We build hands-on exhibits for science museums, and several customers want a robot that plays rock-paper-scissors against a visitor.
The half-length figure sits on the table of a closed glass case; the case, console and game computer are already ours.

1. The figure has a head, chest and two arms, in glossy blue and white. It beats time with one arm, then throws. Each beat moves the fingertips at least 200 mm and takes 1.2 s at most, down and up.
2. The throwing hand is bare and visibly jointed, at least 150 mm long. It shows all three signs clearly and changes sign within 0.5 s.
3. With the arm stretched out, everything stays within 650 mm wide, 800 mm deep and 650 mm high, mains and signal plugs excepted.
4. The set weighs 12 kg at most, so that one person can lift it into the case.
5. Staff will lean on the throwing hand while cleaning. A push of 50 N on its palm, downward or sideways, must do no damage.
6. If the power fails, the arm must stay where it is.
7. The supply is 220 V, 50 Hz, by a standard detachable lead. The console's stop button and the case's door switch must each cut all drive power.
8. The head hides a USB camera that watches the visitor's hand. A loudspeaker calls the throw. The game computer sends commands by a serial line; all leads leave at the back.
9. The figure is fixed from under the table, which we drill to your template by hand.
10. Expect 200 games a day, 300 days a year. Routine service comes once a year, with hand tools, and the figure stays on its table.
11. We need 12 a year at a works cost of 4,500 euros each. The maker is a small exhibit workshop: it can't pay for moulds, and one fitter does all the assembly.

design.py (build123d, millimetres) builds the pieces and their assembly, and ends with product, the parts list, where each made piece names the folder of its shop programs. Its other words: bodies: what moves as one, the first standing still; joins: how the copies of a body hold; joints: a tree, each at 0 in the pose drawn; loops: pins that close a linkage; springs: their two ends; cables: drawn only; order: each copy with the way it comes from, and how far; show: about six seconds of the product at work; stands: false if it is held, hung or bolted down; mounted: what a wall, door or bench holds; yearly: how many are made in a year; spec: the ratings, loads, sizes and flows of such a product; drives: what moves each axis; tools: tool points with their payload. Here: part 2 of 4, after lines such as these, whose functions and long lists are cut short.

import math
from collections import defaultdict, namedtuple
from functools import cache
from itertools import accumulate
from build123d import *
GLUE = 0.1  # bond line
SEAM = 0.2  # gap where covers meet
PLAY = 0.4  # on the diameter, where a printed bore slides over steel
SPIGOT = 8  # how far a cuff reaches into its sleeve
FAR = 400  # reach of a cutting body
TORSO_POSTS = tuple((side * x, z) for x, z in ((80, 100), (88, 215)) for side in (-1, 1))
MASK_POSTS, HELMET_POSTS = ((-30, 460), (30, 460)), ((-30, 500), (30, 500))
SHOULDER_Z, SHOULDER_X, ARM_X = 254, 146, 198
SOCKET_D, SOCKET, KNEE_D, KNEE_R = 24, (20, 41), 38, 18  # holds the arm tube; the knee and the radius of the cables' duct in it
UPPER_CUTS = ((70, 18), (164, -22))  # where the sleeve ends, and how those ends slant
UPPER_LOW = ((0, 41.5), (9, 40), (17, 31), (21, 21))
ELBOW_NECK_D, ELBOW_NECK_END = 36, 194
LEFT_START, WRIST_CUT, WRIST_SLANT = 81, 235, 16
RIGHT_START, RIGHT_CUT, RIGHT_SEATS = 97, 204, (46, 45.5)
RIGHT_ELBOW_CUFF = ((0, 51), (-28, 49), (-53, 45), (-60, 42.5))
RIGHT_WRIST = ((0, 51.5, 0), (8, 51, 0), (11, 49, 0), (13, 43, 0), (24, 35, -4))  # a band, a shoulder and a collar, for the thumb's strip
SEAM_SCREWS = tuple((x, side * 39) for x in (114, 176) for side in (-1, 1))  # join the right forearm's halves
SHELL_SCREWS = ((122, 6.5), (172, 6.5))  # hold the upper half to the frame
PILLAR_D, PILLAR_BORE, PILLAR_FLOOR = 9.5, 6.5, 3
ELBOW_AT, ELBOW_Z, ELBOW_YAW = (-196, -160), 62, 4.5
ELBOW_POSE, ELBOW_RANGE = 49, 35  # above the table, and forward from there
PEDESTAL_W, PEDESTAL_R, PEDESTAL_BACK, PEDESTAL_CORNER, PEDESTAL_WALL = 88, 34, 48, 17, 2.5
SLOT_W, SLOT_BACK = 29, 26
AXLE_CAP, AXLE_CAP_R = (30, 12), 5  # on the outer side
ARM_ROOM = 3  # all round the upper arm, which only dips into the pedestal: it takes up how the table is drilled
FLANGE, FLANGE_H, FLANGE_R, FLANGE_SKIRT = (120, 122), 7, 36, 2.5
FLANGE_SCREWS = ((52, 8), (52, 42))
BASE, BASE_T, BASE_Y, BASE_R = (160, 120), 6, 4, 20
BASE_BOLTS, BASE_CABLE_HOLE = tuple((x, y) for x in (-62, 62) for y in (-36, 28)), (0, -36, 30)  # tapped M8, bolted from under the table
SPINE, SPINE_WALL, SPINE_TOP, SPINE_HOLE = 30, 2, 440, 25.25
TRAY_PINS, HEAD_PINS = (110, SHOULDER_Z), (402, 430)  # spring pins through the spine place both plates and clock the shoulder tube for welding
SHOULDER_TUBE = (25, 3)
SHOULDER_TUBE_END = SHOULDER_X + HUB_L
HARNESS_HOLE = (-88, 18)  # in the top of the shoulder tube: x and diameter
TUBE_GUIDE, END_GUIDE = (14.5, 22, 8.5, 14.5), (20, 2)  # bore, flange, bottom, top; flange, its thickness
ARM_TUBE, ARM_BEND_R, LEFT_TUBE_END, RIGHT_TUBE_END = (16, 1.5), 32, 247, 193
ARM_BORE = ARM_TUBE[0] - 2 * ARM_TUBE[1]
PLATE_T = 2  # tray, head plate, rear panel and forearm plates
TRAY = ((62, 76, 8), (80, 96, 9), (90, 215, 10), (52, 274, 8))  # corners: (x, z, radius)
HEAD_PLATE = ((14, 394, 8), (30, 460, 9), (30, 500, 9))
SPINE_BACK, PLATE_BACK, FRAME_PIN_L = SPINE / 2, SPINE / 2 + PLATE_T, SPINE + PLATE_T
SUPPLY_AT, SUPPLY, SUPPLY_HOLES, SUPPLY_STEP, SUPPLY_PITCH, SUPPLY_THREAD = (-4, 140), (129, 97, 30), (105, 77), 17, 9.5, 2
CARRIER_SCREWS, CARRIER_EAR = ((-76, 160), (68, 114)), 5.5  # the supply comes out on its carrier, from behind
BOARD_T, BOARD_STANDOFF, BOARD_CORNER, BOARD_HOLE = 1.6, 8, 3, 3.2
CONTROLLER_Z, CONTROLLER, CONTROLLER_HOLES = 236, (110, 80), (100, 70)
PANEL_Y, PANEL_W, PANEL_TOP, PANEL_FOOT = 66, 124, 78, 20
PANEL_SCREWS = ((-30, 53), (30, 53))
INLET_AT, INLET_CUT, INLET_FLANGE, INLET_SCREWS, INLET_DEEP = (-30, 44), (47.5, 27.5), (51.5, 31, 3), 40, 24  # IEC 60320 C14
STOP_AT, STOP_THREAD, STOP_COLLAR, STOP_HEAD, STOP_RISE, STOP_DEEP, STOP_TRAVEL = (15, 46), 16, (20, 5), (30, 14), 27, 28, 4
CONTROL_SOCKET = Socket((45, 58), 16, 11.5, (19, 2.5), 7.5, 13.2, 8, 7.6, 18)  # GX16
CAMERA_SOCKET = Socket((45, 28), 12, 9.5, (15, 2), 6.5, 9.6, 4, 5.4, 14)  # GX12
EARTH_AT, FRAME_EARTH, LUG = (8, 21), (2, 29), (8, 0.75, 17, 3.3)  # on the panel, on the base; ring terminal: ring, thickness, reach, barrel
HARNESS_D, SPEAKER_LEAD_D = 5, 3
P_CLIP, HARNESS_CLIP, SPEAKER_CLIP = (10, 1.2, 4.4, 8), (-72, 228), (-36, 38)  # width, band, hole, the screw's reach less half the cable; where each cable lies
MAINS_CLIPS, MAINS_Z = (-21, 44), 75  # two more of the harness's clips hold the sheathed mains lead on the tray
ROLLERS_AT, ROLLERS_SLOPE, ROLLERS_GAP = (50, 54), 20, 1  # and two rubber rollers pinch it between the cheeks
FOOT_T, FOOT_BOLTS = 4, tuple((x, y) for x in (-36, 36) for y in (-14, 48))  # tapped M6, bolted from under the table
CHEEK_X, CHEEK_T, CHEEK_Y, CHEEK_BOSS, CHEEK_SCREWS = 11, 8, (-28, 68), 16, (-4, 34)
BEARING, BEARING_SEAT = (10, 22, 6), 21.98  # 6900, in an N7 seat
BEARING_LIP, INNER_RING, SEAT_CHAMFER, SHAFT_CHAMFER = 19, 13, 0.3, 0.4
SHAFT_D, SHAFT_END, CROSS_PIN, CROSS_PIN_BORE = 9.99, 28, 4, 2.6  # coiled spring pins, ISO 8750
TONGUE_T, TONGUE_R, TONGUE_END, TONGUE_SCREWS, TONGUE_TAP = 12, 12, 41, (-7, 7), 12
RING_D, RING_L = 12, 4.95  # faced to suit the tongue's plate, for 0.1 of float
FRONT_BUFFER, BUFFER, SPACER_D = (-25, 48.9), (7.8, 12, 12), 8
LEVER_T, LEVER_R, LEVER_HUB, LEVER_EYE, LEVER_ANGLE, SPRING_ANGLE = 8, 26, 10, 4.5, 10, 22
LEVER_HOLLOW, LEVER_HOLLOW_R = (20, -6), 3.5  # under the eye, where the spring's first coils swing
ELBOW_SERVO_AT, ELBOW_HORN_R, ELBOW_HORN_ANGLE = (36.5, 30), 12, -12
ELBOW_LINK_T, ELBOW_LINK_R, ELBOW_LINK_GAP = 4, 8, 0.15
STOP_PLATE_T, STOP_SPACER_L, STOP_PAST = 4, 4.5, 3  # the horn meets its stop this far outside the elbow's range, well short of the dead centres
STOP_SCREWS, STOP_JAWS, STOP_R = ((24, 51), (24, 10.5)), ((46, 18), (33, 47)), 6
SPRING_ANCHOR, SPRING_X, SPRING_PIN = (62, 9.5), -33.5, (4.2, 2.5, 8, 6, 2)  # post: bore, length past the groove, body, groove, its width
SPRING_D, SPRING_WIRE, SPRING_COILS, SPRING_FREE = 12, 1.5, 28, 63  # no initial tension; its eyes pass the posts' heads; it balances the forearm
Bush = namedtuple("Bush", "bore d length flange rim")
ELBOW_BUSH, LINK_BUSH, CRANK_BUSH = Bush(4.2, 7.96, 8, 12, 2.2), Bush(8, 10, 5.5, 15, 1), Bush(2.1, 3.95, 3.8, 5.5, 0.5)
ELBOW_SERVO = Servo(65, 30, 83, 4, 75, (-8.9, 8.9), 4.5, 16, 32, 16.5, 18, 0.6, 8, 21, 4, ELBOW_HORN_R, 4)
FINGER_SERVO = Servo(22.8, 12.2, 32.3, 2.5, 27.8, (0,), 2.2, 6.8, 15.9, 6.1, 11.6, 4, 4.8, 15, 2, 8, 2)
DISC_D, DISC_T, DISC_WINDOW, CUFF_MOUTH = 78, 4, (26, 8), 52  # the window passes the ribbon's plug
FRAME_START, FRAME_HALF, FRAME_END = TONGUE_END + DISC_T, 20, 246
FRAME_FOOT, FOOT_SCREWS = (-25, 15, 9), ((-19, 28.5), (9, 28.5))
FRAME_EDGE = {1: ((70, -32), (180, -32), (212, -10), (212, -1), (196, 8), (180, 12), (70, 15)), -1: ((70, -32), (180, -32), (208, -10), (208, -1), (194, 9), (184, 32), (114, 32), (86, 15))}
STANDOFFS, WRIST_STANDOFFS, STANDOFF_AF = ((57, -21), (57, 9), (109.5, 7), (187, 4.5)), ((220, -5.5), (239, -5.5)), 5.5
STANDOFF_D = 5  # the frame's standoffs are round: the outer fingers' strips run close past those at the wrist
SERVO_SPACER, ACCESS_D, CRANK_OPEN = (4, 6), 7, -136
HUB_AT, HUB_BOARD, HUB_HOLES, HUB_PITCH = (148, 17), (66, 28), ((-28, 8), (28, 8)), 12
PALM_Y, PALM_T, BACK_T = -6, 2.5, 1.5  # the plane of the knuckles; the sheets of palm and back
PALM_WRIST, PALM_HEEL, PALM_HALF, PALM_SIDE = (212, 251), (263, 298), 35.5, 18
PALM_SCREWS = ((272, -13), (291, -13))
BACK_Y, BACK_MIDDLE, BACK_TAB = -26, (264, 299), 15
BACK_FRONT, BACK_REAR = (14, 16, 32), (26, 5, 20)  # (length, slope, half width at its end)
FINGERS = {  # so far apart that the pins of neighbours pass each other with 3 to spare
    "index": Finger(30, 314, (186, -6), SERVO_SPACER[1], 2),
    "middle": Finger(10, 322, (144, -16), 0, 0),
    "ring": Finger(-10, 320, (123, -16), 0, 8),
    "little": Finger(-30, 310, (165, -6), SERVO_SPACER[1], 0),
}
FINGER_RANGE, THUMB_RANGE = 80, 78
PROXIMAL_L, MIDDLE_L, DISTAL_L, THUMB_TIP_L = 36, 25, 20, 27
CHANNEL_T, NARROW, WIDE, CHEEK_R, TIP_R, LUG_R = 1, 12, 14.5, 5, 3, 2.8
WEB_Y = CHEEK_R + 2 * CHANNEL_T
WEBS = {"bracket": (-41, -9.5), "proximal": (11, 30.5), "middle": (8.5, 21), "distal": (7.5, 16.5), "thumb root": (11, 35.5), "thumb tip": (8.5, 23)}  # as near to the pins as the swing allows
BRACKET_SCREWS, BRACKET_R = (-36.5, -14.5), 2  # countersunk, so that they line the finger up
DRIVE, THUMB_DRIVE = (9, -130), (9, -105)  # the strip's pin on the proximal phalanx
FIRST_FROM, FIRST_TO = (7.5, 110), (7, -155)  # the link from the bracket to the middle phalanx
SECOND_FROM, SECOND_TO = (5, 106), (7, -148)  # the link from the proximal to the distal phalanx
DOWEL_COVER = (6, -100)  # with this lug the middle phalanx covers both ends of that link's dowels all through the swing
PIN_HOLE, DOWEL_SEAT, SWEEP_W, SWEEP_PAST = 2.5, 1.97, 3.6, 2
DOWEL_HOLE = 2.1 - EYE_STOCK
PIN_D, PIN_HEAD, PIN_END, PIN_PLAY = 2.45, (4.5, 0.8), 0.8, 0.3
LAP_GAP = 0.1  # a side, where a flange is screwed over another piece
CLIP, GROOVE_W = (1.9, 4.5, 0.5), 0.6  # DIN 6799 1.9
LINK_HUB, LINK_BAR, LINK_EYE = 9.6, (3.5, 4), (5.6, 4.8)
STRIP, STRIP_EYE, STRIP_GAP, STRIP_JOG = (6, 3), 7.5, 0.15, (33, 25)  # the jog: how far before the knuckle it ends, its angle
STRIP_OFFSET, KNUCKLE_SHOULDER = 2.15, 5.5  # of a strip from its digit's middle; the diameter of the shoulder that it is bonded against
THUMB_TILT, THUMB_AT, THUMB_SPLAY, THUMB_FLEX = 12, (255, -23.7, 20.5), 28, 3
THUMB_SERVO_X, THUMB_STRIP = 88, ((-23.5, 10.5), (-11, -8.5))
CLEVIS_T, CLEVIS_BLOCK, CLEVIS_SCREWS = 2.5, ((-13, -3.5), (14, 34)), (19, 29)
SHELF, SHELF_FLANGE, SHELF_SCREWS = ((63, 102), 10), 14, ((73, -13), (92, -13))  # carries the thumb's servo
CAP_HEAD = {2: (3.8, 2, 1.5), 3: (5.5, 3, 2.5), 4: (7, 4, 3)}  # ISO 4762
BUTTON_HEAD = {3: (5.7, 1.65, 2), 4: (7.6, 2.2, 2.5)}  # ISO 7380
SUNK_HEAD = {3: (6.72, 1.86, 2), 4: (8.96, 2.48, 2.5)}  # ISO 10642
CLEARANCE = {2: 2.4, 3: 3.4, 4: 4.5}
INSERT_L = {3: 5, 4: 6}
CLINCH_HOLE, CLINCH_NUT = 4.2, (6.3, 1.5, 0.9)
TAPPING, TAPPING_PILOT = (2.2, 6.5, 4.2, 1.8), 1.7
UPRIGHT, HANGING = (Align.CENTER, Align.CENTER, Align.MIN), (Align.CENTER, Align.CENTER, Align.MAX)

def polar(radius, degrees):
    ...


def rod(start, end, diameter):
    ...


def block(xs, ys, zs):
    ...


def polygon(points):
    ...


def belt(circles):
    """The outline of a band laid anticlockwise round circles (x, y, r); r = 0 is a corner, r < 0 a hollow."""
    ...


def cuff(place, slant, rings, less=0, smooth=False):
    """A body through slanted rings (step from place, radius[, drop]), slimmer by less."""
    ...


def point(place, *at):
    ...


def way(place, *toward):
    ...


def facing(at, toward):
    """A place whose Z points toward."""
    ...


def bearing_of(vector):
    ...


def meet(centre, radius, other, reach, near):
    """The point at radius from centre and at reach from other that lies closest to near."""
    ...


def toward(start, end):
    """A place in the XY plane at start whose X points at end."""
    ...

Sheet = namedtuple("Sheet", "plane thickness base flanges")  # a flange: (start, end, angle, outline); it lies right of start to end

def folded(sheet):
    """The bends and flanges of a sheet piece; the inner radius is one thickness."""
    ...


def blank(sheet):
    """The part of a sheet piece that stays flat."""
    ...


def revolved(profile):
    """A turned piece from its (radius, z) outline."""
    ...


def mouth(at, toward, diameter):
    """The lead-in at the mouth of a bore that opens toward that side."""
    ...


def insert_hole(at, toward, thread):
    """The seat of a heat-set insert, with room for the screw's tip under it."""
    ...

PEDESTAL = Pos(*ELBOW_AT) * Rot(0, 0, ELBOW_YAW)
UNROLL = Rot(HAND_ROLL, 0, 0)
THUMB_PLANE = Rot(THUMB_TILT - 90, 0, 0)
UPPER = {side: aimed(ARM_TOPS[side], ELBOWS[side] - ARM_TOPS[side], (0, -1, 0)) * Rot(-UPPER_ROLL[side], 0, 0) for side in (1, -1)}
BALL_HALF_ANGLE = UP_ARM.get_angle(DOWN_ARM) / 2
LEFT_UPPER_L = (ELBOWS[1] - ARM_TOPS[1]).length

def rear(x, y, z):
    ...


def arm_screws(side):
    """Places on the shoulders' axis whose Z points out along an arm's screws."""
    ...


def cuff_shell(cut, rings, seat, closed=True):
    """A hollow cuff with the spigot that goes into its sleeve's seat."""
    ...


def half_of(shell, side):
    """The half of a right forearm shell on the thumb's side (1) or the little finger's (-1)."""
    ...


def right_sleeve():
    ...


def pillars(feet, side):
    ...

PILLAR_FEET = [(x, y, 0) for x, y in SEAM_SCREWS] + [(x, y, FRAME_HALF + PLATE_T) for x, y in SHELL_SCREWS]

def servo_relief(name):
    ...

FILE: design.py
def make_right_forearm_top():
    with BuildPart() as half:
        add(half_of(right_sleeve(), 1))
        add(servo_relief("index"), mode=Mode.SUBTRACT)
        add(pillars(PILLAR_FEET, 1))
        add([rod((x, y, z + rise), (x, y, FAR), d) for x, y, z in PILLAR_FEET for rise, d in ((0, CLEARANCE[3]), (PILLAR_FLOOR, PILLAR_BORE))], mode=Mode.SUBTRACT)
    return half.part


def make_right_forearm_bottom():
    with BuildPart() as half:
        add(half_of(right_sleeve(), -1))
        add(servo_relief("little"), mode=Mode.SUBTRACT)
        add(pillars([(x, y, 0) for x, y in SEAM_SCREWS], -1))
        add([hole for x, y in SEAM_SCREWS for hole in insert_hole((x, y, 0), (0, 0, 1), 3)], mode=Mode.SUBTRACT)
    return half.part


def make_right_wrist_top():
    return half_of(cuff_shell((RIGHT_CUT, WRIST_SLANT), RIGHT_WRIST, RIGHT_SEATS[1], closed=False), 1)


def make_right_wrist_bottom():
    return half_of(cuff_shell((RIGHT_CUT, WRIST_SLANT), RIGHT_WRIST, RIGHT_SEATS[1], closed=False), -1)


def right_elbow_cuff():
    with BuildPart() as part:
        add(cuff_shell((RIGHT_START, 0), RIGHT_ELBOW_CUFF, RIGHT_SEATS[0]))
        add(rod((0, 0, 0), (TONGUE_END + 1, 0, 0), CUFF_MOUTH), mode=Mode.SUBTRACT)
    return part.part


def make_right_elbow_cuff():
    """One half; two of them close round the forearm's disc."""
    return half_of(right_elbow_cuff(), 1)


# Pedestal
def pedestal_body(less=0):
    r, floor = PEDESTAL_R - less, 1 - less
    with BuildPart() as body:
        with BuildSketch(Plane.YZ):
            add(belt([(-r, floor, 0), (PEDESTAL_BACK + r, floor, 0), (PEDESTAL_BACK, ELBOW_Z, r), (0, ELBOW_Z, r)]))
        extrude(amount=PEDESTAL_W / 2 - less, both=True)
        fillet([e for f in body.faces().filter_by(Axis.X) for e in f.edges() if e.center().Z > floor + 1], PEDESTAL_CORNER - less)
    return body.part


def flange_outline(less=0):
    with BuildSketch() as outline:
        with Locations((0, PEDESTAL_BACK / 2)):
            RectangleRounded(FLANGE[0] - 2 * less, FLANGE[1] - 2 * less, FLANGE_R - less)
    return outline.sketch


def axle_cap(less=0):
    with BuildPart() as cap:
        with BuildSketch(Plane.YZ):
            with Locations((0, ELBOW_Z)):
                Circle(AXLE_CAP[0] / 2 - less)
        extrude(amount=less - PEDESTAL_W / 2 - AXLE_CAP[1])
        fillet(cap.edges().sort_by(Axis.X)[0], AXLE_CAP_R - less)
    return cap.part


def pedestal_half(side):
    with BuildPart() as half:
        extrude(flange_outline(), FLANGE_H)
        fillet(half.edges().group_by(Axis.Z)[-1], FLANGE_SKIRT - 0.5)
        add([pedestal_body(), axle_cap()])
        add([pedestal_body(PEDESTAL_WALL), axle_cap(PEDESTAL_WALL)], mode=Mode.SUBTRACT)
        extrude(flange_outline(FLANGE_SKIRT - PLAY), FOOT_T, mode=Mode.SUBTRACT)
        add(block((-SLOT_W / 2, SLOT_W / 2), (-FAR, SLOT_BACK), (0, FAR)), mode=Mode.SUBTRACT)
        add(PEDESTAL.inverse() * UPPER[-1] * rod((0, 0, 0), (ELBOW_NECK_END + 2 * SPIGOT, 0, 0), ELBOW_NECK_D + 2 * ARM_ROOM), mode=Mode.SUBTRACT)
        add(PEDESTAL.inverse() * UPPER[-1] * cuff(UPPER_CUTS[1][0] + ARM_ROOM, UPPER_CUTS[1][1], UPPER_LOW, -ARM_ROOM), mode=Mode.SUBTRACT)
        with Locations([(side * x, y, FLANGE_H) for x, y in FLANGE_SCREWS]):
            Hole(CLEARANCE[3] / 2, FLANGE_H)
        split(bisect_by=Plane.YZ.offset(side * SEAM / 2), keep=Keep.TOP if side > 0 else Keep.BOTTOM)
    return half.part


def make_pedestal_inner():
    return pedestal_half(1)


def make_pedestal_outer():
    return pedestal_half(-1)


# Body frame
def mirrored(corners):
    """The outline round corners (x, z, r) and their mirror images."""
    return belt([*corners, *((-x, z, r) for x, z, r in corners[::-1])])


def base_plate_sheet():
    with BuildSketch() as plate:
        with Locations((0, BASE_Y)):
            RectangleRounded(*BASE, BASE_R)
        RectangleRounded(SPINE + PLAY, SPINE + PLAY, SPINE_WALL, mode=Mode.SUBTRACT)  # the spine stands in it, flush with the underside
        with Locations(BASE_CABLE_HOLE[:2]):
            Circle(BASE_CABLE_HOLE[2] / 2, mode=Mode.SUBTRACT)
    return Sheet(Plane.XY, BASE_T, plate.sketch, [])


def clip_reach(cable_d):
    return P_CLIP[3] + cable_d / 2


BASE_THREADS = [*PANEL_SCREWS, FRAME_EARTH, (SPEAKER_CLIP[0], SPEAKER_CLIP[1] - clip_reach(SPEAKER_LEAD_D))]


def make_base_plate():
    with BuildPart() as plate:
        add(blank(base_plate_sheet()))
        for spots, thread in ((BASE_THREADS, 4), (BASE_BOLTS, 8)):
            with Locations([(x, y, BASE_T) for x, y in spots]):
                Hole(thread / 2)
    return plate.part


def pin_hole(z):
    return rod((0, -SPINE, z), (0, SPINE, z), CROSS_PIN)


def make_spine():
    with BuildPart() as spine:
        with BuildSketch():
            RectangleRounded(SPINE, SPINE, 2 * SPINE_WALL)
            RectangleRounded(SPINE - 2 * SPINE_WALL, SPINE - 2 * SPINE_WALL, SPINE_WALL, mode=Mode.SUBTRACT)
        extrude(amount=SPINE_TOP)
        add(rod((-SPINE, 0, SHOULDER_Z), (SPINE, 0, SHOULDER_Z), SPINE_HOLE), mode=Mode.SUBTRACT)
        add([pin_hole(z) for z in TRAY_PINS + HEAD_PINS], mode=Mode.SUBTRACT)
    return spine.part


def tube_section(plane, size):
    with BuildSketch(plane) as ring:
        Circle(size[0] / 2)
        Circle(size[0] / 2 - size[1], mode=Mode.SUBTRACT)
    return ring.sketch


def make_shoulder_tube():
    with BuildPart() as tube:
        extrude(tube_section(Plane.YZ, SHOULDER_TUBE), SHOULDER_TUBE_END, both=True)
        add([place * rod((0, 0, 0), (0, 0, FAR), 3) for side in (-1, 1) for place in arm_screws(side)], mode=Mode.SUBTRACT)
        add([rod((HARNESS_HOLE[0], 0, 0), (HARNESS_HOLE[0], 0, FAR), HARNESS_HOLE[1]), pin_hole(0)], mode=Mode.SUBTRACT)
    return tube.part


def make_tube_guide():
    """Keeps the cables off the edges of the shoulder tube's hole."""
    bore, flange, bottom, top = TUBE_GUIDE
    with BuildPart() as guide:
        add(rod((0, 0, bottom), (0, 0, top), flange))
        add(rod((-flange, 0, 0), (flange, 0, 0), SHOULDER_TUBE[0] + 2 * GLUE), mode=Mode.SUBTRACT)
        add(rod((0, 0, bottom), (0, 0, top), HARNESS_HOLE[1] - PLAY))
        Hole(bore / 2)
        fillet(guide.edges().filter_by(GeomType.CIRCLE).group_by(SortBy.RADIUS)[0], 1)
    return guide.part


def make_end_guide():
    """Keeps the cables off the end of the right arm's tube."""
    flange, thick = END_GUIDE
    with BuildPart() as guide:
        Cylinder(flange / 2, thick, align=UPRIGHT)
        Cylinder(ARM_TUBE[0] / 2, ELBOW_NECK_END - RIGHT_TUBE_END - GLUE, align=HANGING)
        Hole(ARM_BORE / 2)
        fillet(guide.edges().group_by(Axis.Z)[-1].sort_by(SortBy.RADIUS)[0], thick)
    return guide.part


def make_right_arm_tube():
    with BuildPart() as tube:
        extrude(tube_section(Plane.YZ.offset(SOCKET[0]), ARM_TUBE), RIGHT_TUBE_END - SOCKET[0])
    return tube.part


LEFT_TUBE_ENDS = (polar(LEFT_UPPER_L - SOCKET[0], -BALL_HALF_ANGLE), polar(LEFT_TUBE_END, BALL_HALF_ANGLE))


def make_left_arm_tube():
    top, wrist = LEFT_TUBE_ENDS
    with BuildLine() as path:
        FilletPolyline(top, Vector(), wrist, radius=ARM_BEND_R)
    with BuildPart() as tube:
        sweep(tube_section(Plane(top, z_dir=-top), ARM_TUBE), path.wire())
    return tube.part


BEHIND_SPINE = Plane.XZ.offset(-PLATE_BACK)
SUPPLY_SCREWS = [(SUPPLY_AT[0] + x * SUPPLY_HOLES[0] / 2, SUPPLY_AT[1] + z * SUPPLY_HOLES[1] / 2) for x in (-1, 1) for z in (-1, 1)]
CONTROLLER_SCREWS = [(x * CONTROLLER_HOLES[0] / 2, CONTROLLER_Z + z * CONTROLLER_HOLES[1] / 2) for x in (-1, 1) for z in (-1, 1)]
TRAY_NUTS = [*CARRIER_SCREWS, *((x, MAINS_Z + clip_reach(HARNESS_D)) for x in MAINS_CLIPS), (HARNESS_CLIP[0] + clip_reach(HARNESS_D), HARNESS_CLIP[1])]


def spine_plate(corners, holes):
    with BuildSketch() as plate:
        add(mirrored(corners))
        for spots, d in holes:
            with Locations(spots):
                Circle(d / 2, mode=Mode.SUBTRACT)
    return Sheet(BEHIND_SPINE, PLATE_T, plate.sketch, [])


def tray_sheet():
    return spine_plate(TRAY, ((TORSO_POSTS, CLEARANCE[4]), (SUPPLY_SCREWS, ACCESS_D)))


def make_tray():
    with BuildPart() as tray:
        add(blank(tray_sheet()))
        with Locations(BEHIND_SPINE), Locations(CONTROLLER_SCREWS + TRAY_NUTS):
            Hole(CLINCH_HOLE / 2)
        add([pin_hole(z) for z in TRAY_PINS], mode=Mode.SUBTRACT)
    return tray.part


def supply_carrier_sheet():
    with BuildSketch() as carrier:
        with Locations(SUPPLY_AT):
            RectangleRounded(*SUPPLY[:2], CARRIER_EAR)
        add([belt([(x, z, CARRIER_EAR), (SUPPLY_AT[0], z, CARRIER_EAR)]) for x, z in CARRIER_SCREWS])
        with Locations([*SUPPLY_SCREWS, *CARRIER_SCREWS]):
            Circle(CLEARANCE[3] / 2, mode=Mode.SUBTRACT)
    return Sheet(BEHIND_SPINE.offset(-PLATE_T), PLATE_T, carrier.sketch, [])


def make_supply_carrier():
    with BuildPart() as carrier:
        add(blank(supply_carrier_sheet()))
    return carrier.part


def head_plate_sheet():
    return spine_plate(HEAD_PLATE, [(MASK_POSTS + HELMET_POSTS, CLEARANCE[4])])


def make_head_plate():
    with BuildPart() as plate:
        add(blank(head_plate_sheet()))
        add([pin_hole(z) for z in HEAD_PINS], mode=Mode.SUBTRACT)
    return plate.part


def rear_panel_sheet():
    half, low, r = PANEL_W / 2, BASE_T + 2 * PLATE_T, 2 * PLATE_T
    with BuildSketch() as panel:
        add(belt([(-half, low, 0), (half, low, 0), (half - r, PANEL_TOP - r, r), (r - half, PANEL_TOP - r, r)]))
        with Locations(INLET_AT):
            RectangleRounded(*INLET_CUT, PLATE_T, mode=Mode.SUBTRACT)
            with GridLocations(0, INLET_SCREWS, 1, 2):
                Circle(CLEARANCE[3] / 2, mode=Mode.SUBTRACT)
        for at, d in ((STOP_AT, STOP_THREAD + 0.2), (EARTH_AT, CLEARANCE[4]), *((s.at, s.thread + 0.2) for s in (CONTROL_SOCKET, CAMERA_SOCKET))):
            with Locations(at):
                Circle(d / 2, mode=Mode.SUBTRACT)
    foot = belt([(half, low, 0), (-half, low, 0), (r - half, low - PANEL_FOOT + r, r), (half - r, low - PANEL_FOOT + r, r)])
    return Sheet(Plane.XZ.offset(-PANEL_Y), PLATE_T, panel.sketch, [((-half, low), (half, low), 90, foot)])


def make_rear_panel():
    sheet = rear_panel_sheet()
    with BuildPart() as panel:
        add([blank(sheet), *folded(sheet)])
        with Locations([(x, y, BASE_T) for x, y in PANEL_SCREWS]):
            Hole(CLEARANCE[4] / 2, 2 * PLATE_T)
    return panel.part


def bare_board(size, holes):
    with BuildPart() as board:
        with BuildSketch():
            RectangleRounded(*size, BOARD_CORNER)
            with Locations(holes):
                Circle(BOARD_HOLE / 2, mode=Mode.SUBTRACT)
        extrude(amount=BOARD_T)
    return board.part


CONTROLLER_MOUNTS = [(x, z - CONTROLLER_Z) for x, z in CONTROLLER_SCREWS]


def make_controller_board():
    return bare_board(CONTROLLER, CONTROLLER_MOUNTS)


def make_hub_board():
    return bare_board(HUB_BOARD, HUB_HOLES)


# Elbow drive: flat pieces lie in the side view, X back and Y up
PIVOT = Vector(0, ELBOW_Z)
LEVER_PIN = PIVOT + polar(LEVER_R, LEVER_ANGLE)
HORN_PIN = Vector(ELBOW_SERVO_AT) + polar(ELBOW_HORN_R, ELBOW_HORN_ANGLE)
ELBOW_LINK_L = (HORN_PIN - LEVER_PIN).length
SPRING_ENDS = (Vector(SPRING_ANCHOR), PIVOT + polar(LEVER_R, SPRING_ANGLE))
SPRING_L = (SPRING_ENDS[1] - SPRING_ENDS[0]).length + SPRING_PIN[3] + SPRING_WIRE  # from wire to wire, round the far side of both grooves
CHEEK_OUT = CHEEK_X + CHEEK_T
ROLLERS = [tuple(Vector(ROLLERS_AT) + polar(end * (BUFFER[1] + ROLLERS_GAP) / 2, ROLLERS_SLOPE))[:2] for end in (-1, 1)]
BUFFERS = [FRONT_BUFFER, *ROLLERS]


def horn_angle(elbow):
    axis = Vector(ELBOW_SERVO_AT)
    return bearing_of(meet(axis, ELBOW_HORN_R, PIVOT + polar(LEVER_R, LEVER_ANGLE + elbow), ELBOW_LINK_L, axis + polar(ELBOW_HORN_R, 45)) - axis)


def horn_radii(servo):
    """Of a horn's hub and of its eye."""
    return 0.75 * servo.spline, servo.pin / 2 + 0.2 * servo.spline + 0.5


def case_middle(servo):
    return servo.axis - servo.length / 2


def ear_holes(servo, at=(0, 0)):
    return [(at[0] + case_middle(servo) + end * servo.pitch / 2, at[1] + row) for end in (-1, 1) for row in servo.rows]


def elbow_foot_sheet():
    with BuildSketch() as foot:
        add(flange_outline(FLANGE_SKIRT))
    return Sheet(Plane.XY, FOOT_T, foot.sketch, [])


FOOT_TO_CHEEKS = [(side * (CHEEK_X + CHEEK_T / 2), y) for side in (-1, 1) for y in CHEEK_SCREWS]


def make_elbow_foot():
    with BuildPart() as foot:
        add(blank(elbow_foot_sheet()))
        with Locations([Pos(x, y) * Rot(180, 0, 0) for x, y in FOOT_TO_CHEEKS]):
            CounterSinkHole(CLEARANCE[4] / 2, SUNK_HEAD[4][0] / 2, counter_sink_angle=90)
        with Locations([(side * x, y, FOOT_T) for side in (-1, 1) for x, y in FLANGE_SCREWS]):
            Hole(3 / 2)
        with Locations([(x, y, FOOT_T) for x, y in FOOT_BOLTS]):
            Hole(6 / 2)
    return foot.part


def cheek_sheet(side):
    """The servo lies in the drive cheek's window, and goes in and out with its ears through the other's."""
    (front, back), r = CHEEK_Y, SPACER_D / 2 + 2
    length, corner = (ELBOW_SERVO.length, 1) if side > 0 else (ELBOW_SERVO.ears, 3)
    with BuildSketch() as cheek:
        add(belt([(front, FOOT_T, 0), (back, FOOT_T, 0), (back - r, ROLLERS[1][1], r), (0, ELBOW_Z, CHEEK_BOSS), (*FRONT_BUFFER, r)]))
        with Locations((ELBOW_SERVO_AT[0] + case_middle(ELBOW_SERVO), ELBOW_SERVO_AT[1])):
            RectangleRounded(length + 1, ELBOW_SERVO.width + 1, corner, mode=Mode.SUBTRACT)
    return Sheet(Plane.XY.offset(CHEEK_X if side > 0 else -CHEEK_OUT), CHEEK_T, cheek.sketch, [])


def cheek(side, holes):
    """A side of the elbow's fork, with its bearing seat open to the inside; holes: (spots, diameter)."""
    with BuildPart() as part:
        add(blank(cheek_sheet(side)))
        with Locations(facing((0, ELBOW_Z, side * CHEEK_X), (0, 0, -side))):
            CounterBoreHole(BEARING_LIP / 2, BEARING_SEAT / 2, BEARING[2])
        chamfer(part.faces().filter_by(Axis.Z).sort_by(Axis.Z)[0 if side > 0 else -1].edges().filter_by(lambda e: e.geom_type == GeomType.CIRCLE and abs(e.radius - BEARING_SEAT / 2) < 0.01), SEAT_CHAMFER)
        for spots, d in holes:
            with Locations(spots):
                Hole(d / 2)
        middle = side * (CHEEK_X + CHEEK_T / 2)
        add([rod((y, FOOT_T, middle), (y, ELBOW_SERVO_AT[1], middle), 4) for y in CHEEK_SCREWS], mode=Mode.SUBTRACT)
    return part.part


def make_drive_cheek():
    return cheek(1, [([*ear_holes(ELBOW_SERVO, ELBOW_SERVO_AT), *BUFFERS, *STOP_SCREWS], 4)])


def make_spring_cheek():
    return cheek(-1, ((BUFFERS, CLEARANCE[4]), ([SPRING_ANCHOR], 4)))


def tongue_sheet():
    """X runs up the forearm and Y down from it."""
    return Sheet(Plane.XY.offset(-TONGUE_T / 2), TONGUE_T, belt([(TONGUE_END, -TONGUE_R, 0), (TONGUE_END, TONGUE_R, 0), (0, 0, TONGUE_R)]), [])


def shaft_bore(wall):
    """The cut for the shaft, with a lead-in on the upper face."""
    return [rod((0, 0, -wall), (0, 0, wall), BEARING[0]), mouth((0, 0, wall / 2), (0, 0, 1), BEARING[0])]


def make_tongue():
    with BuildPart() as tongue:
        add(blank(tongue_sheet()))
        add(shaft_bore(TONGUE_T), mode=Mode.SUBTRACT)
        add(rod((0, -TONGUE_END, 0), (0, TONGUE_END, 0), CROSS_PIN), mode=Mode.SUBTRACT)
        add([rod((TONGUE_END, y, 0), (TONGUE_END - TONGUE_TAP, y, 0), 4) for y in TONGUE_SCREWS], mode=Mode.SUBTRACT)
    return tongue.part


SHAFT_PINS = ((0, 180 - ELBOW_POSE + 90), *((side * (SHAFT_END - LEVER_T / 2), angle + 90) for side, angle in ((-1, SPRING_ANGLE), (1, LEVER_ANGLE))))  # (z, direction)


def make_elbow_shaft():
    with BuildPart() as shaft:
        Cylinder(SHAFT_D / 2, 2 * SHAFT_END)
        chamfer(shaft.edges().filter_by(GeomType.CIRCLE), SHAFT_CHAMFER)
        add([Pos(0, 0, z) * rod(polar(-SHAFT_D, angle), polar(SHAFT_D, angle), CROSS_PIN) for z, angle in SHAFT_PINS], mode=Mode.SUBTRACT)
    return shaft.part


def lever_sheet():
    return Sheet(Plane.XY.offset(-LEVER_T / 2), LEVER_T, belt([(0, 0, LEVER_HUB), (*LEVER_HOLLOW, -LEVER_HOLLOW_R), (LEVER_R, 0, LEVER_EYE)]), [])


def make_lever():
    with BuildPart() as lever:
        add(blank(lever_sheet()))
        add(shaft_bore(LEVER_T), mode=Mode.SUBTRACT)
        with Locations((LEVER_R, 0)):
            Hole(4 / 2)  # tapped for the spring's post or the link's journal
        add(rod((0, -LEVER_R, 0), (0, LEVER_R, 0), CROSS_PIN), mode=Mode.SUBTRACT)
    return lever.part


def elbow_link_sheet():
    return Sheet(Plane.XY, ELBOW_LINK_T, belt([(0, 0, ELBOW_LINK_R), (ELBOW_LINK_L, 0, ELBOW_LINK_R)]), [])


def make_elbow_link():
    with BuildPart() as link:
        add(blank(elbow_link_sheet()))
        with Locations((0, 0), (ELBOW_LINK_L, 0)):
            Hole(LINK_BUSH.d / 2)
    return link.part


def horn_stop_sheet():
    """Two jaws beside the horn: a stalled servo pushes on them with its own torque, and not through the link's leverage."""
    axis, (hub, eye) = Vector(ELBOW_SERVO_AT), horn_radii(ELBOW_SERVO)
    low, high = horn_angle(-STOP_PAST), horn_angle(ELBOW_RANGE + STOP_PAST)
    swing = [(polar(0, 0), hub), (polar(ELBOW_HORN_R, low), eye), (polar(FAR, (low + high) / 2), 0), (polar(ELBOW_HORN_R, high), eye)]
    with BuildSketch() as plate:
        add(belt([(x, y, STOP_R) for x, y in STOP_SCREWS + STOP_JAWS]))
        add(belt([(axis.X + at.X, axis.Y + at.Y, r) for at, r in swing]), mode=Mode.SUBTRACT)
        with Locations(axis):
            Circle(ELBOW_SERVO.collar / 2 + 0.5, mode=Mode.SUBTRACT)
    return Sheet(Plane.XY.offset(CHEEK_OUT + STOP_SPACER_L), STOP_PLATE_T, plate.sketch, [])


def make_horn_stop():
    with BuildPart() as stop:
        add(blank(horn_stop_sheet()))
        with Locations([(x, y, CHEEK_OUT + STOP_SPACER_L + STOP_PLATE_T) for x, y in STOP_SCREWS]):
            CounterSinkHole(CLEARANCE[4] / 2, SUNK_HEAD[4][0] / 2, counter_sink_angle=90)
    return stop.part


def bush(size):
    r, step = size.d / 2, size.length - size.rim
    return revolved([(size.bore / 2, 0), (r - 0.2, 0), (r, 0.2), (r, step), (size.flange / 2, step), (size.flange / 2, size.length), (size.bore / 2, size.length)])


def make_elbow_bush():
    """The journal that a plastic bush of the link runs on."""
    return bush(ELBOW_BUSH)


def make_crank_bush():
    return bush(CRANK_BUSH)


Spacer = namedtuple("Spacer", "bore d length")
SHAFT_RING, CHEEK_SPACER, EAR_SPACER = Spacer(BEARING[0] + 0.1, RING_D, RING_L), Spacer(4.2, SPACER_D, 2 * CHEEK_X), Spacer(2.1, *SERVO_SPACER)
STOP_SPACER = Spacer(4.2, SPACER_D, STOP_SPACER_L)
KNUCKLE_BUSH = Bush(PIN_HOLE, CRANK_BUSH.d, LINK_HUB, KNUCKLE_SHOULDER, (LINK_HUB - STRIP[1]) / 2 + STRIP_OFFSET)


def spacer(size):
    with BuildPart() as part:
        Cylinder(size.d / 2, size.length, align=UPRIGHT)
        Hole(size.bore / 2)
    return part.part


def make_shaft_ring():
    return spacer(SHAFT_RING)


def make_cheek_spacer():
    return spacer(CHEEK_SPACER)


def make_stop_spacer():
    return spacer(STOP_SPACER)


def make_knuckle_bush():
    return bush(KNUCKLE_BUSH)


def make_servo_spacer():
    return spacer(EAR_SPACER)


SPRING_PIN_REACH = {"lever": -SPRING_X - SHAFT_END, "cheek": -SPRING_X - CHEEK_OUT}  # from the shoulder to the groove


def spring_post(reach):
    bore, past, body, groove, wide = SPRING_PIN
    with BuildPart() as post:
        Cylinder(body / 2, reach + past, align=UPRIGHT)
        Hole(bore / 2)
        with BuildSketch(Plane.XZ):
            with Locations((body / 2, reach)):
                Rectangle(body - groove, wide)
        revolve(mode=Mode.SUBTRACT)
    return post.part


def make_lever_post():
    return spring_post(SPRING_PIN_REACH["lever"])


def make_cheek_post():
    return spring_post(SPRING_PIN_REACH["cheek"])


def make_elbow_spring():
    r = (SPRING_D - SPRING_WIRE) / 2
    with BuildPart() as spring:
        add(Pos(0, 0, 2 * r - SPRING_WIRE) * spacer(Spacer(SPRING_D - 2 * SPRING_WIRE, SPRING_D, SPRING_L - 4 * r + 2 * SPRING_WIRE)))
        with Locations((0, 0, r), (0, 0, SPRING_L - r)):
            Torus(r, SPRING_WIRE / 2, rotation=(90, 0, 0))
        Box(2 * SPRING_D, 2 * SPRING_D, SPRING_L, align=UPRIGHT, mode=Mode.INTERSECT)
    return spring.part


# The digits' linkages
FIRST_L = (Vector(PROXIMAL_L, 0) + polar(*FIRST_TO) - polar(*FIRST_FROM)).length
SECOND_L = (Vector(MIDDLE_L, 0) + polar(*SECOND_TO) - polar(*SECOND_FROM)).length
Digit = namedtuple("Digit", "plane root servo drive strip_z flex range")  # root and servo are places in plane
Pose = namedtuple("Pose", "proximal middle distal first second horn strip")
EAR_Z = FRAME_HALF + PLATE_T + FINGER_SERVO.ear_t  # underside of a finger servo's ears
STRIP_MID = STRIP_GAP + STRIP[1] / 2  # from the horn's face to the middle of its strip
SHELF_TOP = THUMB_AT[2] - STRIP_OFFSET - STRIP_MID - FINGER_SERVO.horn_top


def finger_digit(finger):
    side = math.copysign(1, finger.z)
    ears = side * (EAR_Z + finger.spacer) - finger.z
    servo = Pos(*finger.servo, ears) * Rot(90 + 90 * side, 0, 0)
    return Digit(Pos(0, 0, finger.z), Pos(finger.knuckle, PALM_Y), servo, DRIVE, ears - side * (FINGER_SERVO.horn_top + STRIP_MID), finger.flex, FINGER_RANGE)


DIGITS = {name: finger_digit(finger) for name, finger in FINGERS.items()}
DIGITS["thumb"] = Digit(THUMB_PLANE * Pos(0, 0, THUMB_AT[2]), Pos(*THUMB_AT[:2]) * Rot(0, 0, -THUMB_SPLAY), Pos(THUMB_SERVO_X, 0, SHELF_TOP - THUMB_AT[2]), THUMB_DRIVE, -STRIP_OFFSET, THUMB_FLEX, THUMB_RANGE)


def servo_axis(digit):
    return Vector(digit.servo.position.X, digit.servo.position.Y)


def open_strip(digit):
    """Where the strip's two pins are with the digit open."""
    return servo_axis(digit) + polar(FINGER_SERVO.horn_r, CRANK_OPEN), point(digit.root, polar(*digit.drive))


def strip_length(digit):
    crank, drive = open_strip(digit)
    return (drive - crank).length

def pose(digit, flex):
    """The places of a digit's links, in its plane, with the knuckle bent by flex."""
    proximal = digit.root * Rot(0, 0, flex)
    joint, start = point(proximal, PROXIMAL_L, 0), point(digit.root, polar(*FIRST_FROM))
    end = meet(joint, FIRST_TO[0], start, FIRST_L, point(proximal, PROXIMAL_L, -FIRST_TO[0]))
    middle, first = toward(joint, end) * Rot(0, 0, -FIRST_TO[1]), toward(start, end)
    joint, start = point(middle, MIDDLE_L, 0), point(proximal, Vector(PROXIMAL_L, 0) + polar(*SECOND_FROM))
    end = meet(joint, SECOND_TO[0], start, SECOND_L, point(middle, MIDDLE_L, -SECOND_TO[0]))
    distal, second = toward(joint, end) * Rot(0, 0, -SECOND_TO[1]), toward(start, end)
    axis, drive = servo_axis(digit), point(proximal, polar(*digit.drive))
    crank = meet(axis, FINGER_SERVO.horn_r, drive, strip_length(digit), axis - Vector(0, FINGER_SERVO.horn_r))
    return Pose(proximal, middle, distal, first, second, toward(axis, crank), toward(crank, drive))


POSES = {name: pose(digit, digit.flex) for name, digit in DIGITS.items()}
MIDDLE_RANGE = (toward(Vector(), way(pose(DIGITS["ring"], FINGER_RANGE).middle, 1, 0)).orientation.Z - FINGER_RANGE) % 360


def lug(at, crank, radius=LUG_R):
    """A cheek's boss about (at, 0), drawn out to carry a crank pin."""
    tip = Vector(at, 0) + polar(*crank)
    return belt([(at, 0, CHEEK_R - 1), (tip.X, tip.Y, radius)])


def channel(outline, web, width):
    """A phalanx as a sheet: the web on the palm's side, and two cheeks of that outline folded from it."""
    half, (start, end) = width / 2 - 2 * CHANNEL_T, web
    low = Pos(0, -half - CHEEK_R) * outline.face()
    plane = Plane((0, WEB_Y, 0), x_dir=(1, 0, 0), z_dir=(0, -1, 0))
    base = polygon([(start, -half), (end, -half), (end, half), (start, half)])
    return Sheet(plane, CHANNEL_T, base, [((start, -half), (end, -half), 90, low), ((end, half), (start, half), 90, low.mirror(Plane.XZ))])


def phalanx(sheet, pins, dowels=()):
    with BuildPart() as part:
        add([blank(sheet), *folded(sheet)])
        holes = [(Vector(spot), d) for spots, d in ((pins, PIN_HOLE), (dowels, DOWEL_SEAT)) for spot in spots]
        add([rod(at - Vector(0, 0, WIDE), at + Vector(0, 0, WIDE), d) for at, d in holes], mode=Mode.SUBTRACT)
    return part.part


def proximal_outline(lugs):
    """The arcs let the first link's pins swing; their ends stop the finger from bending backward."""
    with BuildSketch() as outline:
        with Locations((PROXIMAL_L / 2, 0)):
            SlotCenterToCenter(PROXIMAL_L, 2 * CHEEK_R)
        SlotArc(Edge.make_circle(FIRST_FROM[0], Plane.XY, FIRST_FROM[1] - FINGER_RANGE - SWEEP_PAST, FIRST_FROM[1]), SWEEP_W, mode=Mode.SUBTRACT)
        SlotArc(Edge.make_circle(FIRST_TO[0], Plane((PROXIMAL_L, 0, 0)), 360 + FIRST_TO[1], 360 + FIRST_TO[1] + MIDDLE_RANGE), SWEEP_W, mode=Mode.SUBTRACT)
        add([lug(*row) for row in lugs])
    return outline.sketch


def proximal_sheet():
    return channel(proximal_outline([(0, DRIVE), (PROXIMAL_L, SECOND_FROM)]), WEBS["proximal"], NARROW)


def make_proximal():
    return phalanx(proximal_sheet(), [(0, 0), (PROXIMAL_L, 0), polar(*DRIVE)], [Vector(PROXIMAL_L, 0) + polar(*SECOND_FROM)])


def thumb_root_sheet():
    return channel(proximal_outline([(0, THUMB_DRIVE)]), WEBS["thumb root"], NARROW)


def make_thumb_root():
    return phalanx(thumb_root_sheet(), [(0, 0), (PROXIMAL_L, 0), polar(*THUMB_DRIVE)])


def cheek_outline(end, crank, *more):
    with BuildSketch() as outline:
        add([belt([(0, 0, CHEEK_R), end]), lug(0, crank), *more])
    return outline.sketch


def tip(length):
    return (length - TIP_R, CHEEK_R - TIP_R, TIP_R)


def middle_phalanx_sheet():
    return channel(cheek_outline((MIDDLE_L, 0, CHEEK_R), FIRST_TO, lug(MIDDLE_L, DOWEL_COVER)), WEBS["middle"], WIDE)


def make_middle_phalanx():
    return phalanx(middle_phalanx_sheet(), [(0, 0), (MIDDLE_L, 0), polar(*FIRST_TO)])


def distal_sheet():
    return channel(cheek_outline(tip(DISTAL_L), SECOND_TO), WEBS["distal"], NARROW)


def make_distal():
    return phalanx(distal_sheet(), [(0, 0)], [polar(*SECOND_TO)])


def thumb_tip_sheet():
    return channel(cheek_outline(tip(THUMB_TIP_L), FIRST_TO), WEBS["thumb tip"], WIDE)


def make_thumb_tip():
    return phalanx(thumb_tip_sheet(), [(0, 0), polar(*FIRST_TO)])


def knuckle_bracket_sheet():
    back = WEBS["bracket"][0]
    with BuildSketch() as outline:
        add([belt([(back, CHEEK_R, 0), (back + BRACKET_R, 0, BRACKET_R), (0, 0, BRACKET_R), (0, CHEEK_R, 0)]), lug(0, FIRST_FROM)])  # low, to pass the drive pin's head and clip
        Circle(CHEEK_R)
    return channel(outline.sketch, WEBS["bracket"], WIDE)


def make_knuckle_bracket():
    with BuildPart() as bracket:
        add(phalanx(knuckle_bracket_sheet(), [(0, 0), polar(*FIRST_FROM)]))
        add([rod((x, 0, 0), (x, WIDE, 0), CLINCH_HOLE) for x in BRACKET_SCREWS], mode=Mode.SUBTRACT)
    return bracket.part


def link(length, eye, hole):
    """A coupling link; its hubs fill the channel that it lies in."""
    with BuildPart() as part:
        with Locations((length / 2, 0)):
            Box(length, *LINK_BAR)
        with Locations((0, 0), (length, 0)):
            Cylinder(eye / 2, LINK_HUB)
            Hole(hole / 2)
    return part.part


def make_first_link():
    return link(FIRST_L, LINK_EYE[0], PIN_HOLE)


def make_second_link():
    return link(SECOND_L, LINK_EYE[1], DOWEL_HOLE)


def knuckle_level(digit):
    """Where a strip's knuckle end lies on its bush: on the side of its horn."""
    return math.copysign(STRIP_OFFSET, digit.strip_z)


def jogged_strip(digit):
    """The slanted middle of the strip is the sheet's base, and its two level ends are folded from it."""
    (wide, thick), (far, angle) = STRIP, STRIP_JOG
    rise, lean, radius, half = knuckle_level(digit) - digit.strip_z, polar(1, angle), 1.5 * thick, wide / 2
    side, bend = math.copysign(1, rise), Vector(radius * lean.Y, radius * (1 - lean.X))
    slant = (abs(rise) - 2 * bend.Y) / lean.Y
    near = strip_length(digit) - far - 2 * bend.X - slant * lean.X
    middle = Plane((near + bend.X, 0, digit.strip_z + side * bend.Y), x_dir=(lean.X, 0, side * lean.Y), z_dir=(-side * lean.Y, 0, lean.X))
    with BuildSketch() as crank_end:
        with Locations((-near, 0)):
            Circle(STRIP_EYE / 2)
            Rectangle(near, wide, align=(Align.MIN, Align.CENTER))
    with BuildSketch() as knuckle_end:
        with Locations((slant + far, 0)):
            Circle(STRIP_EYE / 2)
            Rectangle(far, wide, align=(Align.MAX, Align.CENTER))
    flanges = [((0, half), (0, -half), side * angle, crank_end.sketch), ((slant, -half), (slant, half), -side * angle, knuckle_end.sketch)]
    return Sheet(middle.offset(-thick / 2), thick, polygon([(0, -half), (slant, -half), (slant, half), (0, half)]), flanges)


def strip_sheet(name):
    """A drive strip pushes its digit shut and pulls it open; the outer fingers' strips jog sideways, and the thumb's is cranked."""
    digit = DIGITS[name]
    if not math.isclose(knuckle_level(digit), digit.strip_z):
        return jogged_strip(digit)
    back = toward(*open_strip(digit)).inverse()
    corners = [Vector(), *(point(back, Vector(*THUMB_AT[:2]) + Vector(p)) for p in THUMB_STRIP * (name == "thumb")), Vector(strip_length(digit), 0)]
    with BuildSketch() as outline:
        with Locations(corners[0], corners[-1]):
            Circle(STRIP_EYE / 2)
        add([belt([(a.X, a.Y, STRIP[0] / 2), (b.X, b.Y, STRIP[0] / 2)]) for a, b in zip(corners, corners[1:])])
    return Sheet(Plane.XY.offset(digit.strip_z - STRIP[1] / 2), STRIP[1], outline.sketch, [])


def strip(name):
    sheet = strip_sheet(name)
    with BuildPart() as part:
        add([blank(sheet), *folded(sheet)])
        with Locations((0, 0), (strip_length(DIGITS[name]), 0)):
            Hole(round(CRANK_BUSH.d) / 2)
    return part.part


def make_index_strip():
    return strip("index")


def make_middle_strip():
    return strip("middle")


def make_ring_strip():
    return strip("ring")


def make_little_strip():
    return strip("little")


def make_thumb_strip():
    return strip("thumb")


CLEVIS_W = WIDE - 2 * CHANNEL_T + 2 * CLEVIS_T


def pin(grip):
    """A headed pin with the groove of its E-clip; the head bears on z = 0."""
    (head, high), r, groove = PIN_HEAD, PIN_D / 2, grip + PIN_PLAY
    end = groove + GROOVE_W + PIN_END
    return revolved([(0, -high), (head / 2, -high), (head / 2, 0), (r, 0), (r, groove), (CLIP[0] / 2, groove), (CLIP[0] / 2, groove + GROOVE_W), (r, groove + GROOVE_W), (r, end - 0.3), (r - 0.3, end), (0, end)])


def make_pivot_pin():
    return pin(WIDE)


def make_drive_pin():
    return pin(NARROW)


def make_thumb_pin():
    return pin(CLEVIS_W)


PALM_IN, PALM_OUT = PALM_Y + WEB_Y, PALM_Y + WEB_Y + PALM_T
THUMB_FRAME = DIGITS["thumb"].plane * Pos(*THUMB_AT[:2])
CLEVIS_FEET = [(THUMB_AT[0] + sum(CLEVIS_BLOCK[0]) / 2, PALM_OUT, point(THUMB_FRAME, 0, y, -CLEVIS_W).Z) for y in CLEVIS_SCREWS]


def make_thumb_base():
    """The fork of the thumb's root, on a wedge that stands on the palm plate."""
    back, anchor, (xs, ys) = THUMB_FRAME.inverse(), polar(FIRST_FROM[0], FIRST_FROM[1] - THUMB_SPLAY), CLEVIS_BLOCK
    with BuildPart() as base:
        with BuildSketch(Plane.XY.offset(CLEVIS_W / 2), Plane.XY.offset(CLEVIS_T - CLEVIS_W / 2)):
            add(belt([(0, 0, CHEEK_R), (anchor.X, anchor.Y, LUG_R + 1), (xs[1], sum(ys) / 2, 0), (xs[0], sum(ys) / 2, 0), (xs[0], ys[0], 0)]))
        extrude(amount=-CLEVIS_T)
        add(block(xs, ys, (-2 * CLEVIS_W, CLEVIS_W / 2)))
        split(bisect_by=Plane(back * facing((0, PALM_OUT, 0), (0, 1, 0))))
        with Locations((0, 0), anchor):
            Hole(PIN_HOLE / 2)
        add([back * hole for foot in CLEVIS_FEET for hole in insert_hole(foot, (0, -1, 0), 3)], mode=Mode.SUBTRACT)
    return base.part


# Palm
def tab(xs, y, reach, r=2):
    """A flange's outline, from the line at y outward by reach, with round corners."""
    out = math.copysign(1, reach)
    corners = [(xs[0], y, 0), (xs[1], y, 0), (xs[1] - r, y + reach - out * r, r), (xs[0] + r, y + reach - out * r, r)]
    return belt(corners if out > 0 else corners[::-1])


def side_flanges(xs, half, reach, angle):
    return [((xs[0], -half), (xs[1], -half), angle, tab(xs, -half, -reach)), ((xs[1], half), (xs[0], half), angle, tab(xs, half, reach))]


KNUCKLE_SCREWS = {name: [(finger.knuckle + x, finger.z) for x in BRACKET_SCREWS] for name, finger in FINGERS.items()}
WRIST_HALF = FRAME_HALF + PLATE_T + LAP_GAP - PALM_T  # where the wrist flanges begin to bend
PALM_FLANK = PALM_HALF + 2 * PALM_T


def palm_plate_sheet():
    steps = []
    for finger in sorted(FINGERS.values()):
        top = finger.knuckle + WEBS["bracket"][1]
        steps += [(top, max(-PALM_HALF, min(PALM_HALF, finger.z + k * FINGERS["middle"].z))) for k in (-1, 1)]
    heel = [(PALM_WRIST[0], WRIST_HALF), (PALM_WRIST[1] + PALM_T, WRIST_HALF), (PALM_HEEL[0] - PALM_T, PALM_HALF)]
    with BuildSketch() as plate:
        Polygon(*[(x, -z) for x, z in heel], *steps, *heel[::-1], align=None)
        with Locations([(x, z) for x, _, z in CLEVIS_FEET]):
            Circle(CLEARANCE[3] / 2, mode=Mode.SUBTRACT)
    wrist = PALM_IN - PALM_T - WRIST_STANDOFFS[0][1] + STANDOFF_AF - 1
    flanges = side_flanges(PALM_WRIST, WRIST_HALF, wrist, 90) + side_flanges(PALM_HEEL, PALM_HALF, PALM_SIDE, 90)
    return Sheet(Plane.XZ.offset(-PALM_OUT), PALM_T, plate.sketch, flanges)


def make_palm_plate():
    sheet = palm_plate_sheet()
    with BuildPart() as plate:
        add([blank(sheet), *folded(sheet)])
        with Locations(WRIST_STANDOFFS):
            Hole(CLEARANCE[3] / 2)
        with Locations(PALM_SCREWS):
            Hole(CLINCH_HOLE / 2)
        with Locations([rear(x, PALM_OUT, z) for spots in KNUCKLE_SCREWS.values() for x, z in spots]):
            CounterSinkHole(CLEARANCE[3] / 2, SUNK_HEAD[3][0] / 2, 2 * PALM_T, 90)
    return plate.part


def hand_back_sheet():
    half, (start, end) = PALM_FLANK + LAP_GAP - BACK_T, BACK_MIDDLE
    edge, inner = half - 2 * BACK_T, (start + BACK_T, end - BACK_T)
    base = polygon([(start, -half), (end, -half), (end, half), (start, half)])
    front = belt([(end, -edge, 0), (end + BACK_FRONT[0] - 3, 3 - BACK_FRONT[2], 3), (end + BACK_FRONT[0] - 3, BACK_FRONT[2] - 3, 3), (end, edge, 0)])
    back = belt([(start, edge, 0), (start - BACK_REAR[0] + 3, BACK_REAR[2] - 3, 3), (start - BACK_REAR[0] + 3, 3 - BACK_REAR[2], 3), (start, -edge, 0)])
    flanges = [((end, -edge), (end, edge), BACK_FRONT[1], front), ((start, edge), (start, -edge), BACK_REAR[1], back), *side_flanges(inner, half, BACK_TAB, 90)]
    return Sheet(Plane((0, BACK_Y - BACK_T, 0), x_dir=(1, 0, 0), z_dir=(0, 1, 0)), BACK_T, base, flanges)


def make_hand_back():
    sheet = hand_back_sheet()
    with BuildPart() as cover:
        add([blank(sheet), *folded(sheet)])
        with Locations(PALM_SCREWS):
            Hole(CLEARANCE[3] / 2)
    return cover.part


# Forearm frame
def crank_pin(name):
    at = POSES[name].strip.position
    return (at.X, at.Y)


def fingers_on(side):
    return [name for name, finger in FINGERS.items() if finger.z * side > 0]


def servo_window(at):
    with BuildSketch() as window:
        with Locations((at[0] + case_middle(FINGER_SERVO), at[1])):
            Rectangle(FINGER_SERVO.length + 0.5, FINGER_SERVO.width + 0.5)
    return window.sketch


def frame_plate_sheet(side):
    """The side plate on the thumb's side (1) or the little finger's (-1), with its foot bent outward."""
    start, (low, high, reach), edge = FRAME_START + 2 * PLATE_T, FRAME_FOOT, FRAME_EDGE[side]
    with BuildSketch() as plate:
        Polygon((start, low), (start + PLATE_T, low), *edge[:3], (FRAME_END, edge[2][1]), (FRAME_END, edge[3][1]), *edge[3:], (start + PLATE_T, high), (start, high), align=None)
        add([servo_window(FINGERS[name].servo) for name in fingers_on(side)], mode=Mode.SUBTRACT)
        with Locations([crank_pin(name) for name in FINGERS]):  # each horn goes in here, and its screw through the plate opposite
            Circle(ACCESS_D / 2, mode=Mode.SUBTRACT)
        with Locations(WRIST_STANDOFFS + (SHELF_SCREWS if side > 0 else ())):
            Circle(CLEARANCE[3] / 2, mode=Mode.SUBTRACT)
    foot = belt([(start, low, 0), (start, high, 0), (start - reach + 4, high - 4, 4), (start - reach + 4, low + 4, 4)])
    return Sheet(Plane.XY.offset(FRAME_HALF if side > 0 else -FRAME_HALF - PLATE_T), PLATE_T, plate.sketch, [((start, high), (start, low), side * 90, foot)])


def frame_plate(side, holes):
    sheet = frame_plate_sheet(side)
    ears = [spot for name in fingers_on(side) for spot in ear_holes(FINGER_SERVO, FINGERS[name].servo)]
    with BuildPart() as plate:
        add([blank(sheet), *folded(sheet)])
        for spots, d in ((ears, 2), (STANDOFFS, CLEARANCE[3]), holes):
            with Locations(spots):
                Hole(d / 2)
        add([rod((0, y, side * z), (FRAME_START + PLATE_T, y, side * z), CLEARANCE[3]) for y, z in FOOT_SCREWS], mode=Mode.SUBTRACT)
    return plate.part


HUB_SCREWS = [(HUB_AT[0] - x, HUB_AT[1] - y) for x, y in HUB_HOLES]


def make_upper_plate():
    return frame_plate(1, (SHELL_SCREWS, CLINCH_HOLE))


def make_lower_plate():
    return frame_plate(-1, (HUB_SCREWS, CLEARANCE[3]))


def thumb_shelf_sheet():
    """Lies in the thumb's plane; its flange bends back onto the upper plate."""
    (xs, far), under = SHELF, SHELF_TOP - PLATE_T
    lean = polar(1, THUMB_TILT)
    start = -(FRAME_HALF - 2 * PLATE_T - (under - PLATE_T) * lean.Y) / lean.X
    with BuildSketch() as shelf:
        add(tab(xs, start, far - start))
        add(servo_window((THUMB_SERVO_X, 0)), mode=Mode.SUBTRACT)
    return Sheet(Plane(THUMB_PLANE * Pos(0, 0, under)), PLATE_T, shelf.sketch, [((xs[0], start), (xs[1], start), THUMB_TILT - 90, tab(xs, start, -SHELF_FLANGE))])


def make_thumb_shelf():
    sheet = thumb_shelf_sheet()
    with BuildPart() as shelf:
        add([blank(sheet), *folded(sheet)])
        add([THUMB_PLANE * rod((x, y, -ACCESS_D), (x, y, ACCESS_D), 2) for x, y in ear_holes(FINGER_SERVO, (THUMB_SERVO_X, 0))], mode=Mode.SUBTRACT)
        add([rod((x, y, 0), (x, y, FAR), CLINCH_HOLE) for x, y in SHELF_SCREWS], mode=Mode.SUBTRACT)
    return shelf.part


def forearm_disc_sheet():
    with BuildSketch() as disc:
        Circle(DISC_D / 2)
        with Locations((0, TONGUE_R + DISC_WINDOW[1] / 2)):
            RectangleRounded(*DISC_WINDOW, 1, mode=Mode.SUBTRACT)
        with Locations([(0, z) for z in TONGUE_SCREWS]):
            Circle(CLEARANCE[4] / 2, mode=Mode.SUBTRACT)
    return Sheet(Plane.YZ.offset(TONGUE_END), DISC_T, disc.sketch, [])


def make_forearm_disc():
    feet = [UNROLL.inverse() * rod((0, y, side * z), (FAR, y, side * z), 3) for side in (-1, 1) for y, z in FOOT_SCREWS]
    with BuildPart() as disc:
        add(blank(forearm_disc_sheet()))
        add(feet, mode=Mode.SUBTRACT)
    return disc.part


# Bought parts
def screw(standard, d, length):
    """A socket screw; it bears on z = 0, a countersunk one lies flush with it."""
    head, high, key = {"ISO4762": CAP_HEAD, "ISO7380": BUTTON_HEAD, "ISO10642": SUNK_HEAD}[standard][d]
    top = 0 if standard == "ISO10642" else high
    shape = {"ISO4762": [(d / 2, 0), (head / 2, 0), (head / 2, 0.9 * high), (head / 2 - 0.1 * high, high)],
             "ISO7380": [(d / 2, 0), (head / 2, 0), (head / 2, 0.2 * high), (0.36 * head, 0.75 * high), (0.24 * head, high)],
             "ISO10642": [(d / 2, -high), (head / 2, 0)]}[standard]
    with BuildPart() as part:
        add(revolved([(0, -length), (0.38 * d, -length), (d / 2, 0.12 * d - length), *shape, (0, top)]))
        with BuildSketch(Plane.XY.offset(top)):
            RegularPolygon(key / 2, 6, major_radius=False)
        extrude(amount=-0.6 * high, mode=Mode.SUBTRACT)
    return part.part


def make_tapping_screw():
    d, length, head, high = TAPPING
    with BuildPart() as part:
        add(revolved([(0, -length), (0.1 * d, -length), (d / 2, 0.8 * d - length), (d / 2, 0), (head / 2, 0), (head / 2, high / 2), (head / 3, high), (0, high)]))
        with Locations((0, 0, high)), PolarLocations(0, 2, angular_range=180):
            Box(d, d / 4, high, mode=Mode.SUBTRACT)
    return part.part


def nut(thread, flats, high):
    with BuildPart() as part:
        with BuildSketch():
            RegularPolygon(flats / 2, 6, major_radius=False)
            Circle(thread / 2, mode=Mode.SUBTRACT)
        extrude(amount=high)
    return part.part


def insert(thread):
    return revolved([(thread / 2, 0), (thread / 2, -INSERT_L[thread]), (thread / 2 + 0.5, -INSERT_L[thread]), (thread / 2 + 0.5, 0)])


def dowel(d, length):
    with BuildPart() as part:
        Cylinder(d / 2, length, align=UPRIGHT)
        chamfer(part.edges().filter_by(GeomType.CIRCLE), d / 10)
    return part.part


def make_clinch_nut():
    body, high, shank = CLINCH_NUT
    return revolved([(1.5, -shank), (CLINCH_HOLE / 2, -shank), (CLINCH_HOLE / 2, 0), (body / 2, 0), (body / 2, high), (1.5, high)])


def make_clinch_standoff():
    return spacer(Spacer(3, CLINCH_HOLE, BOARD_STANDOFF))


def pillar_thread(length):
    """How deep each end of a pillar is tapped."""
    return min(8, length / 2)


def pillar(length, hexagon=True):
    with BuildPart() as part:
        with BuildSketch():
            if hexagon:
                RegularPolygon(STANDOFF_AF / 2, 6, major_radius=False)
            else:
                Circle(STANDOFF_D / 2)
        extrude(amount=length)
        with Locations((0, 0, 0), (0, 0, length - pillar_thread(length))):
            Cylinder(3 / 2, pillar_thread(length), align=UPRIGHT, mode=Mode.SUBTRACT)
    return part.part


def spring_pin(length):
    with BuildPart() as part:
        Cylinder(CROSS_PIN / 2, length, align=UPRIGHT)
        chamfer(part.edges().filter_by(GeomType.CIRCLE), CROSS_PIN / 10)
        Hole(CROSS_PIN_BORE / 2)
    return part.part
